**Background**
Builders of small routers, printers and X-Y tables need a straight guide for a moving table. They bolt two rails side by side to a machine bed and add their own screw or belt drive. The product is one supported round shaft linear rail with two carriages. Builders also repair older axes, so it must interchange with the common 16 mm series.

**Goals**
- At least 230 mm of travel with the two carriages touching and both fully on the rail.
- Each carriage bears, at rest, 766 N downward, 766 N to either side or 383 N of lift.
- A life of 2,000 km with 120 N downward on each carriage.
- No more than 5 N to move a carriage under that 120 N.
- Table face 45 ±0.1 mm above the bed, also under that 120 N.
- The user can take out play with a hand tool.
- The bearing can be replaced and the carriage kept.

**Constraints**
- 20,000 rails a year.
- Bed: flat, with three pairs of M5 threads, 30 mm across, at 150 mm pitch.
- Table: four M5 screws per carriage, 32 mm across by 30 mm along, entering 10 mm.
- Shaft: 16 mm h6, its axis 25 mm above the bed.
- Bearing: 28 mm outside by 37 mm long, for an H7 seat, with an 80° opening. Two outside grooves, 1.6 mm wide and 27 mm in diameter at the floor, measure 26.5 mm over both.
- Room: 400 mm long and 50 mm wide.
- Mass with both carriages: at most 1.3 kg.
- Dry workshop with dust, 0 to 60 °C. The machine supplies covers and end stops. Its second rail takes any moment about the shaft.

**Design reasoning**

**What the loads ask**

The rail carries load across the shaft and none along it. Three cases count: 766 N down, 766 N sideways and 383 N of lift on each carriage. Both carriages may stand together at one end of the rail.

**Keeping the shaft straight**

1. *Support along the whole length.* A shaft that merely rests on two end blocks, 300 mm apart, would sag 0.2 mm with two touching carriages at 120 N each in the middle. That breaks the ±0.1 mm on height. A continuous support avoids it, and the carriages must then be open underneath.

2. *Aluminium 6063-T6 for the support.* Its section of about 253 mm² weighs some 240 g over 350 mm. In steel it would weigh about 450 g more and bring the rail to 1.5 kg, over the limit.

3. *350 mm long.* The outer bed holes are 300 mm apart, which leaves 25 mm beyond each. Two 45 mm carriages leave 350 − 90 = 260 mm of travel.

4. *A shallow vee of 145°.* It centres the shaft and touches it 2.4 mm to each side, so the web can be 8 mm wide at the top. A 90° vee would touch at 5.7 mm, where the web would run into the bearing's inner edges. As built, the nearest moving part passes about 2 mm from the web.

5. *Three M5 screws from below.* From above, their heads would interrupt the surface that the seals wipe. A shallow vee needs firm clamping: without friction, a side load of 766 N asks for 766 / tan 17.5° = 2.4 kN. With both carriages at one end, their centres are 152.5 and 107.5 mm from the middle screw, so the end screw needs 2.4 × (152.5 + 107.5) / 150 = 4.2 kN. At 3.5 N·m an M5 gives 3.5 / (0.2 × 0.005) = 3.5 kN. That falls 0.7 kN short, so friction in the vee must hold the rest, which takes a coefficient of about 0.06. Even greased metal usually gives about 0.1, but a screw's preload scatters, so a test must show that the shaft holds. The heads sit in a channel 7 mm deep and clear the bed by 7 − 1.6 − 5 = 0.4 mm.

**Rolling without running out of balls**

6. *Recirculating balls.* A plain bush with a friction coefficient of 0.15 would need 18 N to move under 120 N. Balls in a simple cage roll easily but trail the carriage by half its travel, 130 mm here, which a 37 mm bearing can't hold. So the balls return in closed loops.

7. *Four loops of 24 balls, 2.5 mm each.* Loaded rows lie 45° and 115° from the top on each side. The upper rows carry downward load and the lower ones lift. The sleeve's opening starts at 140°, so the lower rows can't go much further down, and lift stays the weak direction. The sleeve's land is 22.5 mm long and holds at least eight balls of a row:
   - down: 766 / (2 cos 45°) / 8 = 68 N a ball
   - sideways, lower row: 766 / (sin 65° + cos 65°) / 8 = 72 N
   - lift: 383 / (2 sin 25°) / 8 = 57 N

   The static limit is estimated at 78 N a ball. Such contacts need hard steel on both sides: a hardened shaft and a sleeve of 100Cr6.

8. *Flat loops.* Each oval lies in a plane that touches the pitch cylinder at the loaded row. The return row, 5 mm to the side, is therefore at a radius of 10.5 mm and clears the shaft by about 1.2 mm. No separate lifting piece is needed.

9. *Unloading before the turn.* The land ends 0.25 mm before each turn, and the bore then opens in a 4 mm ramp. The balls enter the turn free of load.

10. *An acetal retainer with slits.* Slits 2.1 mm wide let the balls reach the shaft but hold them in when the carriage is off the rail.

**Holding the bearing and setting its play**

11. *A housing that wraps 269° of the bearing.* Its mouth is 20 mm wide under a 28 mm bore, so the bearing can't drop out, and the lower rows have aluminium behind them.

12. *One screw to locate, one to adjust.* On top, a dog-point M5 enters a 3.6 mm hole in the sleeve by about 1 mm. It is backed off a quarter turn, so it stops the sleeve from sliding and turning without pressing on the balls. At the side, an M6 squeezes the open sleeve to take out play. A split housing could do that too, but clamping it would shift the faces that carry the table.

13. *Seals at both ends.* The housing is 45 mm long, 4 mm more than the bearing at each end. A nitrile lip seal on a steel insert is pressed into each recess.

**Making 20,000 a year**

- Support and housing: extruded, sawn, machined and anodised. Each needs one constant section with rounded corners. The housing's die leaves stock in the bore and on the table lands. The lands are milled first and the bore is placed from them, which sets the carriage's part of the height. The support's vee stays as extruded.
- Shaft: cut from bar bought hardened, chromed and polished to h6. The holes pierce the case at 5.5 mm, and the threads start 2.5 mm deep, in the soft core.
- Sleeve: turned from tube, broached, drilled, hardened and ground as a closed ring. The opening is cut last, since an open ring would spring under the grinding wheel.
- Retainer: injection moulded, with four slides for the tracks and cores from both ends.
- End rings and seal inserts: stamped from spring strip and phosphated.
- Seals: moulded onto their inserts.

**Bought parts**

- 192 balls, 2.5 mm
- 3 cap screws M5 × 20 and 3 spring washers
- 2 dog-point screws M5 × 6 and 2 set screws M6 × 6
- lithium grease and removable thread lock

**Assembly**

1. Lay the shaft in the vee. Fit washers and screws from below and tighten from the middle outward.
2. Stand a sleeve upright and slide its retainer in until only the upper turns stand out.
3. Feed 24 balls into each loop, grease them and push the retainer home.
4. Spring an end ring into each groove.
5. Push the bearing into the housing with the openings in line. Run the dog screw in to touch, then a quarter turn back.
6. Press in the seals, lips outward.
7. Slide the carriages squarely onto the shaft, fit the side screws and set the play.

**Check against the brief**

- Travel 230 mm: met, 260 mm.
- Static loads: to be tested. At most 72 N a ball against an estimated 78 N. Under full side load on both carriages at one end, the end screw isn't enough without friction in the vee. The test must show that this friction holds.
- Life 2,000 km: to be tested. With an estimated rating of 480 N for 50 km, 50 × (480 / 120)³ = 3,200 km.
- 5 N to move: to be tested. About 0.003 × 120 + 2 N of seal drag = 2.4 N.
- Table height: nominally 25 + 20 = 45 mm; the ±0.1 mm isn't shown. An extrusion's usual tolerance from foot to vee is wider than that on its own, so the support must get stock there and be milled. The height under 120 N is then to be tested.
- Play set by hand tool: provided by the side screw; its feel and range are to be tested.
- Bearing replaceable: met only for a bearing with a 3.6 mm hole in its crown. The brief names no such hole, so the lock must be changed to hold a bearing without one too. Unscrew the table, slide the carriage off the rail, lever out a seal, loosen the side screw, remove the top one and push the bearing out.
- 20,000 a year: the processes suit it; tooling is not costed.
- Bed, table, shaft and bearing interfaces: sizes met. Bed holes 30 mm across at 150 mm pitch; table threads 32 by 30 mm, 12 mm deep for 10 mm of screw; shaft 16 mm h6 at 25 mm; bearing 27.99 by 37 mm for the 28 mm H7 seat, with an 80° opening and grooves 1.6 mm wide, 27 mm at the floor and 26.5 mm over both.
- Room 400 mm by 50 mm: met, 350 mm by 45 mm.
- Mass 1.3 kg: met, 1.08 kg.
- Workshop use: acetal and nitrile suit 0 to 60 °C. Dust is to be tested, since the long edges of the opening are unsealed and rely on the machine's covers.

Other trade-offs: there is no grease nipple, so grease must be renewed through the opening, about every 100 km by estimate, and the bearing must not run dry. Without end stops a carriage slides off the rail. A lone carriage rocks about 13° each way until a table ties it to the second rail.

design.py (build123d, millimetres) builds the pieces and their assembly, and ends with product, the parts list, where each made piece names the folder of its shop programs. Its other words: bodies: what moves as one, the first standing still; joins: how the copies of a body hold; joints: a tree, each at 0 in the pose drawn; after: joints that move first; flexible: thin and springy; stops: copies that meet at the end of a range; order: each copy with the way it comes from, and how far; show: about six seconds of the product at work; stands: false if it is held, hung or bolted down; mounted: what a wall, door or bench holds; comes_out: pulls right out; part_of: the larger machine; carries: the load of its use; yearly: how many are made in a year; spec: the ratings, loads, sizes and flows of such a product; turn: leaves its place by turning.

FILE: design.py
"""Supported round shaft rail, 16 mm, with two open recirculating ball blocks."""
from math import cos, radians, sqrt, tan

from build123d import *


# Rail
LENGTH, AXIS_H = 350, 25
SHAFT_D, SHAFT_CHAMFER = 16, 0.7  # rod LM16: bar that is sold chromed and polished to h6
HOLE_PITCH, HOLE_COUNT = 150, 3
FOOT_W, FOOT_T, FOOT_HOLE_SPAN, FOOT_SINK = 40, 4, 30, 6.5
WEB_ROOT_W, WEB_TOP_W = 19, 8
VEE_ANGLE, VEE_GROOVE_W, VEE_GROOVE_DEPTH = 145, 2, 0.4  # the shaft's seat
TUNNEL_W, TUNNEL_ROOF_W, TUNNEL_H = 15, 10, 7
LINE_DEPTH = 0.4  # vee line along each row of foot holes
CORNER_R = 0.5  # of both extrusions

# Screws
M5, M5_PITCH, M5_CORE, M5_CLEAR, M5_SINK = 5, 0.8, 4.2, 5.5, 6
M6, M6_PITCH, M6_CORE, M6_SINK = 6, 1, 5, 7
SHAFT_PIERCE_DEPTH, SHAFT_TAP_DEPTH, SHAFT_DRILL_DEPTH = 2.5, 10, 12.4
SCREW_L, HEAD_D, HEAD_H, HEAD_KEY = 20, 8.5, 5, 4  # ISO 4762 M5, tightened to 3.5 N m for the aluminium's sake
WASHER_OD, WASHER_T, WASHER_SPLIT = 8.8, 1.6, 0.3  # DIN 7980 M5
LOCK_SCREW_L, DOG_D, DOG_L = 6, 3.5, 1.25  # ISO 4028 M5
LOCK_GAP = M5_PITCH / 4  # run in to touch, then a quarter turn back: it pins the sleeve and doesn't press it
PLAY_SCREW_L = 6  # ISO 4026 M6

# Housing; heights count from the shaft's axis
BLOCK_X = (-79, 90)
BLOCK_L, BLOCK_W, BLOCK_H, BLOCK_TOP = 45, 45, 31, 20
WAIST_W, BAND_H, MOUTH_W = 42, 9, 20
CHANNEL_W, CHANNEL_FLOOR_W, CHANNEL_DEPTH = 22, 19, 1
MOUNT_ALONG, MOUNT_ACROSS = 30, 32
MOUNT_TAP_DEPTH, MOUNT_DRILL_DEPTH = 12, 14.4
BORE_CHAMFER, TOP_CHAMFER = 0.4, 0.7

# Ball bush LM16, open; its pieces lie along z and open toward -y
BUSH_D, BUSH_L, OPEN_ANGLE = 28, 37, 80  # bush seat LM16, H7
INNER_OPEN_ANGLE = 86  # retainer, rings and seals stand back, so that only the sleeve meets the web
SLEEVE_D, SLEEVE_CHAMFER, DOG_HOLE = 27.99, 0.4, 3.6  # a slip fit, located by the lock screw's dog
GROOVE_SPAN, GROOVE_W, GROOVE_D = 26.5, 1.6, 27  # LM16 ring grooves
BALL_D, ROW_BALLS, TURN_BALLS = 2.5, 9, 3  # in each straight and each turn
BALL_PLAY = 0.01  # on the diameter, until the play screw takes it out
ROW_ANGLES = (45, 115)  # loaded rows, to each side of the top
STRAIGHT, TURN_R, TRACK_W = 23, 2.5, 2.7  # oval ball track
SLIT_W, SLIT_R, SLIT_REACH = 2.1, 0.8, 3.5  # the slit ends so far to the side of its loaded row
LAND_EDGES, LAND_ROOTS = (-6, 10), (-26, 12)  # degrees from the loaded row, negative toward its return row
LAND_L, RAMP_L, RAMP_D, RELIEF_D = 22.5, 4, 22.2, 24  # the balls are unloaded before they turn
RETAINER_L, RETAINER_BORE, RETAINER_PLAY = 33.5, 16.3, 0.15
SLIDE_ANGLES = (45, 135)  # the mould's slides that form the tracks, to each side of the top
BORE_DRAFT, TRACK_DRAFT = 0.6, 2  # degrees a side
RING_OD, RING_ID, RING_T, TIP_R = 24.8, 22.2, 0.8, 0.5  # free size: it presses on its groove's floor, so that it can't turn
RING_GROOVE_D, RING_GROOVE_W = 24.6, 0.9
INSERT_OD, INSERT_ID, INSERT_T = 26, 19, 0.6
SEAL_T, SEAL_WEB, SEAL_RIM, SEAL_LEAD = 3.4, 1.6, 1.4, 0.4
LIP_T, LIP_FLAT, LIP_SQUEEZE, RIM_SQUEEZE = 0.8, 0.4, 0.25, 0.25

HOLE_X = [(i - (HOLE_COUNT - 1) / 2) * HOLE_PITCH for i in range(HOLE_COUNT)]
BALLS = 2 * (ROW_BALLS + TURN_BALLS)
PITCH_R = (SHAFT_D + BALL_D) / 2
LAND_D = SHAFT_D + 2 * BALL_D + BALL_PLAY
RAMP_Z = LAND_L / 2 + RAMP_L
LEAD_IN_Z = RAMP_Z + (RELIEF_D - RAMP_D) / 2
RING_Z = RETAINER_L / 2 + RETAINER_PLAY
ENDS = [Rot(0, 0, 0), Rot(0, 180, 0)]
CIRCUITS = [side * Rot(0, 0, -angle) for side in ENDS for angle in ROW_ANGLES]  # each with its loaded row on +y
TRACK_PLANE = Plane((-TURN_R, PITCH_R, 0), x_dir=(0, 0, 1), z_dir=(0, 1, 0))


def wedge(angle, toward=90):
    """A sector about the bush's axis that reaches well past the bush."""
    with BuildSketch() as sector:
        Polygon((0, 0), *[Vector(2 * BUSH_D, 0).rotate(Axis.Z, toward + a) for a in (-angle / 2, 0, angle / 2)], align=None)
    return sector.sketch


OPENING = wedge(INNER_OPEN_ANGLE, toward=-90)


def support_section():
    slope = radians(90 - VEE_ANGLE / 2)
    vee_root = AXIS_H - SHAFT_D / 2 / cos(slope)
    with BuildSketch() as section:
        Polygon((0, TUNNEL_H), (TUNNEL_ROOF_W / 2, TUNNEL_H), (TUNNEL_W / 2, 0), (FOOT_W / 2, 0), (FOOT_W / 2, FOOT_T),
                (WEB_ROOT_W / 2, FOOT_T), (WEB_TOP_W / 2, vee_root + WEB_TOP_W / 2 * tan(slope)), (0, vee_root), align=None)
        mirror(about=Plane.YZ)
        fillet(section.vertices().filter_by(lambda v: abs(v.X) > VEE_GROOVE_W), CORNER_R)
        with Locations((0, vee_root)):
            Rectangle(VEE_GROOVE_W, 2 * VEE_GROOVE_DEPTH, mode=Mode.SUBTRACT)
        with Locations((0, FOOT_T)), GridLocations(FOOT_HOLE_SPAN, 0, 2, 1):
            RegularPolygon(LINE_DEPTH, 4, mode=Mode.SUBTRACT)
    return section.sketch


def make_support():
    with BuildPart() as support:
        extrude(Plane.YZ * support_section(), LENGTH / 2, both=True)
        with Locations((0, 0, FOOT_T)), GridLocations(HOLE_PITCH, FOOT_HOLE_SPAN, HOLE_COUNT, 2):
            CounterSinkHole(M5_CLEAR / 2, FOOT_SINK / 2, counter_sink_angle=90)
        with GridLocations(HOLE_PITCH, 0, HOLE_COUNT, 1):
            Hole(M5_CLEAR / 2)  # for the shaft screws
    return support.part


def make_shaft():
    with BuildPart() as shaft:
        Cylinder(SHAFT_D / 2, LENGTH, rotation=(0, 90, 0))
        chamfer(shaft.edges().filter_by(GeomType.CIRCLE), SHAFT_CHAMFER)
        with Locations(*[Location((x, 0, -SHAFT_D / 2), (180, 0, 0)) for x in HOLE_X]):
            CounterBoreHole(M5_CORE / 2, M5 / 2, SHAFT_TAP_DEPTH, SHAFT_DRILL_DEPTH)  # blind M5
            Hole(M5_CLEAR / 2, SHAFT_PIERCE_DEPTH)  # the thread starts under the hard case
    return shaft.part


def housing_section(bore=BUSH_D, stock=0):
    """As finished; as extruded it has a smaller bore, and stock on the two lands."""
    bottom, band, floor = BLOCK_TOP - BLOCK_H, BLOCK_TOP - BAND_H, BLOCK_TOP - CHANNEL_DEPTH
    flank = (CHANNEL_W - CHANNEL_FLOOR_W) / 2 / CHANNEL_DEPTH
    with BuildSketch() as section:
        Polygon((0, bottom), (WAIST_W / 2, bottom), (WAIST_W / 2, band - (BLOCK_W - WAIST_W) / 2), (BLOCK_W / 2, band),
                (BLOCK_W / 2, BLOCK_TOP - TOP_CHAMFER), (BLOCK_W / 2 - TOP_CHAMFER - stock, BLOCK_TOP + stock),
                (CHANNEL_W / 2 + stock * flank, BLOCK_TOP + stock), (CHANNEL_FLOOR_W / 2, floor), (0, floor), align=None)
        mirror(about=Plane.YZ)
        Rectangle(MOUTH_W, BLOCK_H, align=(Align.CENTER, Align.MAX), mode=Mode.SUBTRACT)
        fillet(section.vertices(), CORNER_R)
        Circle(bore / 2, mode=Mode.SUBTRACT)
    return section.sketch


def make_housing():
    with BuildPart() as housing:
        extrude(Plane.YZ * housing_section(), BLOCK_L / 2, both=True)
        with Locations(*[Plane((s * BLOCK_L / 2, 0, 0), z_dir=(s, 0, 0)) for s in (1, -1)]):
            CounterSinkHole(SHAFT_D / 2, BUSH_D / 2 + BORE_CHAMFER, counter_sink_angle=90)  # lead-in for bush and seals
        with Locations((0, 0, BLOCK_TOP)), GridLocations(MOUNT_ALONG, MOUNT_ACROSS, 2, 2):
            CounterSinkHole(M5 / 2, M5_SINK / 2, MOUNT_TAP_DEPTH, 90)
            Hole(M5_CORE / 2, MOUNT_DRILL_DEPTH)
        with Locations((0, 0, BLOCK_TOP - CHANNEL_DEPTH)):
            CounterSinkHole(M5 / 2, M5_SINK / 2, BLOCK_TOP, 90)  # the lock screw pins the sleeve
        with Locations(Plane.ZX.offset(WAIST_W / 2)):
            CounterSinkHole(M6 / 2, M6_SINK / 2, WAIST_W / 2, 90)  # the play screw squeezes it
    return housing.part


def land_section():
    """A land on +y, drawn on to the axis. Its long slope roofs the turns and leads the balls down; its steep side keys the retainer."""
    sides = [[Vector(0, d / 2).rotate(Axis.Z, -angle) for d, angle in ((LAND_D, edge), (RELIEF_D, root), (BUSH_D, root))]
             for edge, root in zip(LAND_EDGES, LAND_ROOTS)]
    with BuildSketch() as land:
        Polygon((0, 0), *sides[1], *reversed(sides[0]), align=None)
    return land.sketch


def relief_section(bore):
    """The sleeve's hollow as broached: reliefs for the return rows, between the four lands."""
    lands = [Rot(0, 0, -angle) * land_section() for angle in ROW_ANGLES]
    with BuildSketch() as section:
        Circle(RELIEF_D / 2)
        add(lands, mode=Mode.SUBTRACT)
        mirror(lands, about=Plane.YZ, mode=Mode.SUBTRACT)
        Circle(bore / 2)
    return section.sketch


def make_sleeve():
    """Hardened outer race: a land over every loaded row, with a ramp and a lead-in at each end."""
    with BuildPart() as sleeve:
        with BuildSketch(Plane.YZ) as wall:
            with Locations((-SLEEVE_D / 2, 0)):
                Rectangle((SLEEVE_D - RELIEF_D) / 2, BUSH_L, align=(Align.MIN, Align.CENTER))
            chamfer(wall.vertices(), SLEEVE_CHAMFER)
            ramp = [(-RELIEF_D / 2, LEAD_IN_Z), (-RAMP_D / 2, RAMP_Z), (-LAND_D / 2, LAND_L / 2)]
            Polygon(*[(r, -z) for r, z in ramp], *reversed(ramp), align=None)
            with Locations((-BUSH_D / 2, 0)), GridLocations(0, GROOVE_SPAN - GROOVE_W, 1, 2):
                Rectangle(BUSH_D - GROOVE_D, GROOVE_W, mode=Mode.SUBTRACT)
            with Locations((-RELIEF_D / 2, 0)), GridLocations(0, 2 * RING_Z + RING_GROOVE_W, 1, 2):
                Rectangle(RING_GROOVE_D - RELIEF_D, RING_GROOVE_W, mode=Mode.SUBTRACT)
        revolve()
        extrude(relief_section(SHAFT_D), LEAD_IN_Z, both=True, mode=Mode.SUBTRACT)
        with Locations(Plane.ZX.offset(BUSH_D / 2)):
            Hole(DOG_HOLE / 2, BUSH_D / 2)
        extrude(wedge(OPEN_ANGLE, toward=-90), BUSH_L, both=True, mode=Mode.SUBTRACT)
    return sleeve.part


def retainer_hollow():
    """The bore and the opening, drafted from the middle to one end."""
    with BuildPart() as hollow:
        extrude(OPENING, RETAINER_L / 2)
        draft(hollow.faces().filter_by(Axis.Z, reverse=True), Plane.XY, -BORE_DRAFT)
        Cone(RETAINER_BORE / 2, (RETAINER_BORE + RETAINER_L * tan(radians(BORE_DRAFT))) / 2, RETAINER_L / 2,
             rotation=(0, 0, -90), align=(Align.CENTER, Align.CENTER, Align.MIN))
    return hollow.part


def oval_band(width):
    with BuildSketch() as band:
        SlotCenterToCenter(STRAIGHT, 2 * TURN_R + width)
        SlotCenterToCenter(STRAIGHT, 2 * TURN_R - width, mode=Mode.SUBTRACT)
    return band.sketch


def ball_track(lean):
    """An oval trough that opens toward its slide, which leans by this angle. A slit narrower than a ball follows
    the loaded row into both turns, and ends at blunt noses that lift the balls onto the floor."""
    lip_depth = sqrt(TRACK_W ** 2 - SLIT_W ** 2) / 2
    with BuildPart() as track:
        with BuildSketch(mode=Mode.PRIVATE) as oval:
            SlotCenterToCenter(STRAIGHT, 2 * TURN_R)
        with BuildSketch(Plane.YZ.shift_origin((0, TURN_R, 0))):
            with BuildLine():
                floor = CenterArc((0, 0), TRACK_W / 2, 180 + TRACK_DRAFT, 180 - 2 * TRACK_DRAFT)
                walls = [PolarLine(floor @ 0, BALL_D, 90 + TRACK_DRAFT), PolarLine(floor @ 1, BALL_D, 90 - TRACK_DRAFT)]
                Line(walls[0] @ 1, walls[1] @ 1)
            make_face()
        sweep(path=oval.wire())
        if lean:
            with BuildSketch(Plane.XY.offset(-BALL_D / 2 * tan(radians(lean)))):
                add(oval_band(BALL_D))
            extrude(amount=BALL_D, dir=Vector(0, 0, 1).rotate(Axis.X, -lean - TRACK_DRAFT))
        with BuildSketch(Plane.XY.offset(-lip_depth)) as slit:
            add(oval_band(SLIT_W))
            with Locations((0, TURN_R - SLIT_REACH)):
                Rectangle(BUSH_L, 2 * TURN_R, align=(Align.CENTER, Align.MAX), mode=Mode.SUBTRACT)
            fillet(slit.vertices().group_by(Axis.Y)[0], SLIT_R)
        extrude(amount=2 * lip_depth, dir=Vector(0, 0, 1).rotate(Axis.X, -lean), both=True)
    return track.part


def make_retainer():
    """Four oval tracks, whose walls reach up to the sleeve's lands and their slopes."""
    with BuildSketch() as keyway:
        offset(land_section(), RETAINER_PLAY, kind=Kind.INTERSECTION)
        Circle(LAND_D / 2 - RETAINER_PLAY, mode=Mode.SUBTRACT)
    tracks = [TRACK_PLANE.location * ball_track(slide - row) for slide, row in zip(SLIDE_ANGLES, ROW_ANGLES)]
    with BuildPart() as retainer:
        Cylinder(RELIEF_D / 2 - RETAINER_PLAY, RETAINER_L, rotation=(0, 0, -90))
        with Locations(*ENDS):
            add(retainer_hollow(), mode=Mode.SUBTRACT)
        for circuit, track in zip(CIRCUITS, 2 * tracks):
            extrude(circuit * keyway.sketch, RETAINER_L, both=True, mode=Mode.SUBTRACT)
            add(circuit * track, mode=Mode.SUBTRACT)
    return retainer.part


def open_ring(outer, inner, thickness):
    with BuildPart() as ring:
        with BuildSketch() as blank:
            Circle(outer / 2)
            Circle(inner / 2, mode=Mode.SUBTRACT)
            add(OPENING, mode=Mode.SUBTRACT)
            fillet(blank.vertices().filter_by(lambda v: v.Y < -TIP_R), TIP_R)
        extrude(amount=thickness)
    return ring.part


def make_end_ring():
    return open_ring(RING_OD, RING_ID, RING_T)


def make_seal_insert():
    return open_ring(INSERT_OD, INSERT_ID, INSERT_T)


def seal_body():
    """The rim grips the housing's bore; the lip leans outward and wipes the shaft."""
    rim, lip, heel = BUSH_D / 2 + RIM_SQUEEZE, SHAFT_D / 2 - LIP_SQUEEZE, INSERT_ID / 2
    with BuildPart() as body:
        with BuildSketch(Plane.XZ.rotated((0, 0, INNER_OPEN_ANGLE / 2 - 90))):
            Polygon((heel, 0), (rim - SEAL_LEAD, 0), (rim, INSERT_T), (rim, SEAL_T), (rim - SEAL_RIM, SEAL_T),
                    (rim - SEAL_RIM - SEAL_LEAD, SEAL_WEB), (heel + LIP_T / 2, SEAL_WEB), (lip + LIP_T, SEAL_T),
                    (lip, SEAL_T), (lip, SEAL_T - LIP_FLAT), (heel, INSERT_T), align=None)
        revolve(revolution_arc=360 - INNER_OPEN_ANGLE)
    return body.part


def make_seal():
    with BuildPart() as seal:
        add(seal_body())
        add(make_seal_insert(), mode=Mode.SUBTRACT)
    return seal.part


def make_ball():
    with BuildPart() as ball:
        Sphere(BALL_D / 2)
    return ball.part


def make_shaft_screw():
    with BuildPart() as screw:
        Cylinder(HEAD_D / 2, HEAD_H, align=(Align.CENTER, Align.CENTER, Align.MIN))
        Cylinder(M5 / 2, SCREW_L, align=(Align.CENTER, Align.CENTER, Align.MAX))
        with BuildSketch(Plane.XY.offset(HEAD_H)):
            RegularPolygon(HEAD_KEY / 2, 6, major_radius=False)
        extrude(amount=-HEAD_H / 2, mode=Mode.SUBTRACT)
    return screw.part


def make_spring_washer():
    with BuildPart() as washer:
        with BuildSketch():
            Circle(WASHER_OD / 2)
            Circle(WASHER_OD / 2 - WASHER_T, mode=Mode.SUBTRACT)
            Rectangle(WASHER_OD, WASHER_SPLIT, align=(Align.MIN, Align.CENTER), mode=Mode.SUBTRACT)
        extrude(amount=WASHER_T)
    return washer.part


def set_screw(d, length):
    with BuildPart() as screw:
        Cylinder(d / 2, length, align=(Align.CENTER, Align.CENTER, Align.MAX))
        chamfer(screw.edges().filter_by(GeomType.CIRCLE).sort_by(Axis.Z)[0], 0.12 * d)
        with BuildSketch():
            RegularPolygon(d / 4, 6, major_radius=False)
        extrude(amount=-0.4 * length, mode=Mode.SUBTRACT)
    return screw.part


def make_lock_screw():
    with BuildPart() as screw:
        add(set_screw(M5, LOCK_SCREW_L - DOG_L))
        with Locations((0, 0, -LOCK_SCREW_L)):
            Cylinder(DOG_D / 2, DOG_L, align=(Align.CENTER, Align.CENTER, Align.MIN))
    return screw.part


def make_play_screw():
    return set_screw(M6, PLAY_SCREW_L)


def ball_places():
    """The balls of one circuit, in their order round the oval."""
    straight = [Pos(((k + 0.5) / ROW_BALLS - 0.5) * STRAIGHT, TURN_R) for k in range(ROW_BALLS)]
    turn = [Pos(STRAIGHT / 2, 0) * Rot(0, 0, -180 * (k + 0.5) / TURN_BALLS) * Pos(0, TURN_R) for k in range(TURN_BALLS)]
    return [TRACK_PLANE.location * Rot(0, 0, half) * place for half in (0, 180) for place in straight + turn]


if __name__ == "__main__":
    blocks = [Pos(x, 0, AXIS_H) for x in BLOCK_X]
    bushes = [block * Plane.YZ.location for block in blocks]
    bush_ends = [bush * end for bush in bushes for end in ENDS]
    screw_seats = [Location((x, 0, TUNNEL_H), (180, 0, 0)) for x in HOLE_X]
    housing, sleeve, retainer, ball = make_housing(), make_sleeve(), make_retainer(), make_ball()
    end_ring, seal, seal_insert = make_end_ring(), make_seal(), make_seal_insert()
    shaft_screw, washer, lock_screw, play_screw = make_shaft_screw(), make_spring_washer(), make_lock_screw(), make_play_screw()
    assembly = Compound(children=[
        Location() * make_support(),  # Support-1
        Pos(0, 0, AXIS_H) * make_shaft(),  # Shaft-1
        *[seat * washer for seat in screw_seats],  # Spring washer
        *[seat * Pos(0, 0, WASHER_T) * shaft_screw for seat in screw_seats],  # Shaft screw
        *[block * housing for block in blocks],  # Housing
        *[block * Pos(0, 0, SLEEVE_D / 2 + LOCK_GAP + LOCK_SCREW_L - DOG_L) * lock_screw for block in blocks],  # Lock screw
        *[block * Location((0, SLEEVE_D / 2 + PLAY_SCREW_L, 0), (-90, 0, 0)) * play_screw for block in blocks],  # Play screw
        *[bush * sleeve for bush in bushes],  # Sleeve
        *[bush * retainer for bush in bushes],  # Retainer
        *[bush * circuit * place * ball for bush in bushes for circuit in CIRCUITS for place in ball_places()],  # Ball
        *[end * Pos(0, 0, RING_Z) * end_ring for end in bush_ends],  # End ring
        *[end * Pos(0, 0, BUSH_L / 2) * seal_insert for end in bush_ends],  # Seal insert
        *[end * Pos(0, 0, BUSH_L / 2) * seal for end in bush_ends],  # Seal
    ])


def copies(name, each, n):
    """The names of the nth set of that many copies, counted from 0."""
    return [f"{name}-{n * each + k + 1}" for k in range(each)]


def block_copies(n):
    counts = {"Housing": 1, "Lock screw": 1, "Play screw": 1, "Sleeve": 1, "Retainer": 1, "End ring": 2, "Seal insert": 2,
              "Seal": 2, "Ball": BALLS * len(CIRCUITS)}
    return [copy for name, each in counts.items() for copy in copies(name, each, n - 1)]


def block_steps(n, rail_end):
    """Fill and close the bush, house and seal it, run the block onto that end of the rail, and set its play there."""
    ends = [(2 * n - 1, [1, 0, 0]), (2 * n, [-1, 0, 0])]
    return [
        {"group": f"bush {n}", "steps": [
            {"put": [f"Retainer-{n}"]},
            *[{"put": copies("Ball", BALLS, (n - 1) * len(CIRCUITS) + c)[odd::2], "from": Plane(Plane.YZ.location * circuit).y_dir, "travel": 10}
              for c, circuit in enumerate(CIRCUITS) for odd in (0, 1)],
            {"put": [f"Sleeve-{n}"], "from": [1, 0, 0], "travel": BLOCK_L},
            *[{"put": [f"End ring-{k}"], "from": way, "travel": 10} for k, way in ends]]},
        *[{"group": f"seal {k}", "steps": [{"put": [f"Seal insert-{k}"]}, {"put": [f"Seal-{k}"], "from": way, "travel": 10}]} for k, way in ends],
        {"group": f"block {n}", "steps": [
            {"put": [f"Housing-{n}"]},
            {"put": [f"@bush {n}"], "from": [1, 0, 0], "travel": BLOCK_L},
            {"put": [f"Lock screw-{n}"], "from": [0, 0, 1], "travel": 10},
            *[{"put": [f"@seal {k}"], "from": way, "travel": 10} for k, way in ends]]},
        {"put": [f"@block {n}"], "from": [rail_end, 0, 0], "travel": LENGTH / 2},
        {"put": [f"Play screw-{n}"], "from": [0, 1, 0], "travel": 10},
    ]


STATIC_LOAD = 766  # newtons on each block
ROCK = 13.1  # degrees each way, until a table ties the block to a second rail
REACH = (LENGTH - BLOCK_L) / 2  # a block stands flush with the rail's end
GAP = BLOCK_X[1] - BLOCK_X[0] - BLOCK_L
LEFT_END, RIGHT_END = -REACH - BLOCK_X[0], REACH - BLOCK_X[1]

product = {
    "name": "Supported round shaft linear rail",
    "yearly": 20000,
    "pieces": {  # the aluminium is clear anodised; rings and inserts are dark from phosphating
        "Support": {"folder": "support", "material": "aluminium 6063-T6", "finish": "aluminium"},
        "Shaft": {"folder": "shaft", "material": "hardened shaft steel", "finish": "chrome"},
        "Housing": {"folder": "housing", "material": "aluminium 6063-T6", "finish": "aluminium"},
        "Sleeve": {"folder": "sleeve", "material": "bearing steel 100Cr6", "finish": "ground steel"},
        "Retainer": {"folder": "retainer", "material": "acetal (POM)", "finish": "black plastic"},
        "End ring": {"folder": "end_ring", "material": "spring steel", "finish": "blackened steel", "flexible": True},
        "Seal insert": {"folder": "seal_insert", "material": "spring steel", "finish": "blackened steel"},
        "Seal": {"folder": "seal", "material": "rubber NBR", "finish": "black rubber"},
        "Ball": {"bought": f"BALL {BALL_D}"},
        "Shaft screw": {"bought": f"ISO4762 M5x{SCREW_L}", "finish": "blackened steel"},
        "Spring washer": {"bought": "spring lock washer M5, DIN 7980, square section, 5.1 x 8.8 x 1.6",
                          "material": "zinc steel", "finish": "zinc steel", "grams": 0.42},
        "Lock screw": {"bought": f"set screw with dog point, ISO 4028 M5 x {LOCK_SCREW_L}", "material": "blackened steel", "finish": "blackened steel", "grams": 0.6,
                       "threads": [{"male": True, "d": M5, "pitch": M5_PITCH, "from": [0, 0, 0], "to": [0, 0, DOG_L - LOCK_SCREW_L]}]},
        "Play screw": {"bought": f"ISO4026 M6x{PLAY_SCREW_L}", "finish": "blackened steel"},
    },
    "bodies": {"rail": ["Support-1", "Shaft-1"], "left block": block_copies(1), "right block": block_copies(2)},
    "joins": [join for n in (1, 2) for k in (2 * n - 1, 2 * n) for join in (
        [f"End ring-{k}", f"Sleeve-{n}", "snap"], [f"Seal-{k}", f"Seal insert-{k}", "overmould"], [f"Seal-{k}", f"Housing-{n}", "press"])],
    "joints": [  # no end stops: each block runs from the other block right off its end, and rocks until its opening meets the web
        {"name": "left", "type": "turn-slide", "on": "rail", "moves": "left block", "at": [BLOCK_X[0], 0, AXIS_H], "axis": [1, 0, 0],
         "range": {"slide": [LEFT_END - BLOCK_L, RIGHT_END + GAP], "turn": [-ROCK, ROCK]},
         "after": {"right.slide": RIGHT_END}, "comes_out": True},
        {"name": "right", "type": "turn-slide", "on": "rail", "moves": "right block", "at": [BLOCK_X[1], 0, AXIS_H], "axis": [1, 0, 0],
         "range": {"slide": [LEFT_END - GAP, RIGHT_END + BLOCK_L], "turn": [-ROCK, ROCK]},
         "after": {"left.slide": LEFT_END}, "comes_out": True},
    ],
    "stops": [{"joint": "left.slide", "at": RIGHT_END + GAP, "between": ["Housing-1", "Housing-2"]},
              {"joint": "right.slide", "at": LEFT_END - GAP, "between": ["Housing-2", "Housing-1"]},
              *[{"joint": f"{joint}.turn", "at": at, "between": [f"Sleeve-{n}", "Support-1"]}
                for n, joint in ((1, "left"), (2, "right")) for at in (-ROCK, ROCK)]],
    "order": [
        {"put": ["Support-1"]},
        {"put": ["Shaft-1"], "from": [0, 0, 1], "travel": 20},
        {"put": copies("Spring washer", HOLE_COUNT, 0), "from": [0, 0, -1], "travel": 10},
        {"put": copies("Shaft screw", HOLE_COUNT, 0), "from": [0, 0, -1], "travel": 30},
        *block_steps(1, -1),
        *block_steps(2, 1),
    ],
    "show": [
        {"move": {"left.slide": LEFT_END, "right.slide": LEFT_END - GAP + BLOCK_L}, "seconds": 1.8},
        {"move": {"left.slide": RIGHT_END + GAP - BLOCK_L, "right.slide": RIGHT_END}, "seconds": 2.4},
        {"move": {"left.slide": 0, "right.slide": 0}, "seconds": 1.8},
    ],
    "carries": [{"on": [f"Housing-{n}"], "newtons": STATIC_LOAD} for n in (1, 2)],
    "stands": False,
    "mounted": ["Support-1"],
    "part_of": "linear axis of a machine",
    "spec": {
        "size": [LENGTH, BLOCK_W, AXIS_H + BLOCK_TOP],
        "grams": 1080,
        "loads": [{"on": f"Housing-{n}", "newtons": share * STATIC_LOAD, "way": way}
                  for n in (1, 2) for share, way in ((1, [0, 0, -1]), (1, [0, 1, 0]), (0.5, [0, 0, 1]))],
        "mates": [["Shaft-1", "rod LM16"], ["Housing-1", "M5"], ["Housing-2", "M5"],
                  ["Support-1", f"holes {FOOT_HOLE_SPAN}"],  # across; the pairs stand HOLE_PITCH apart
                  ["Sleeve-1", "linear bush LM16", [BLOCK_X[0] + BUSH_L / 2, 0, AXIS_H], [1, 0, 0]],
                  ["Housing-1", "bush seat LM16", [BLOCK_X[0] + BLOCK_L / 2, 0, AXIS_H], [1, 0, 0]]],
    },
}
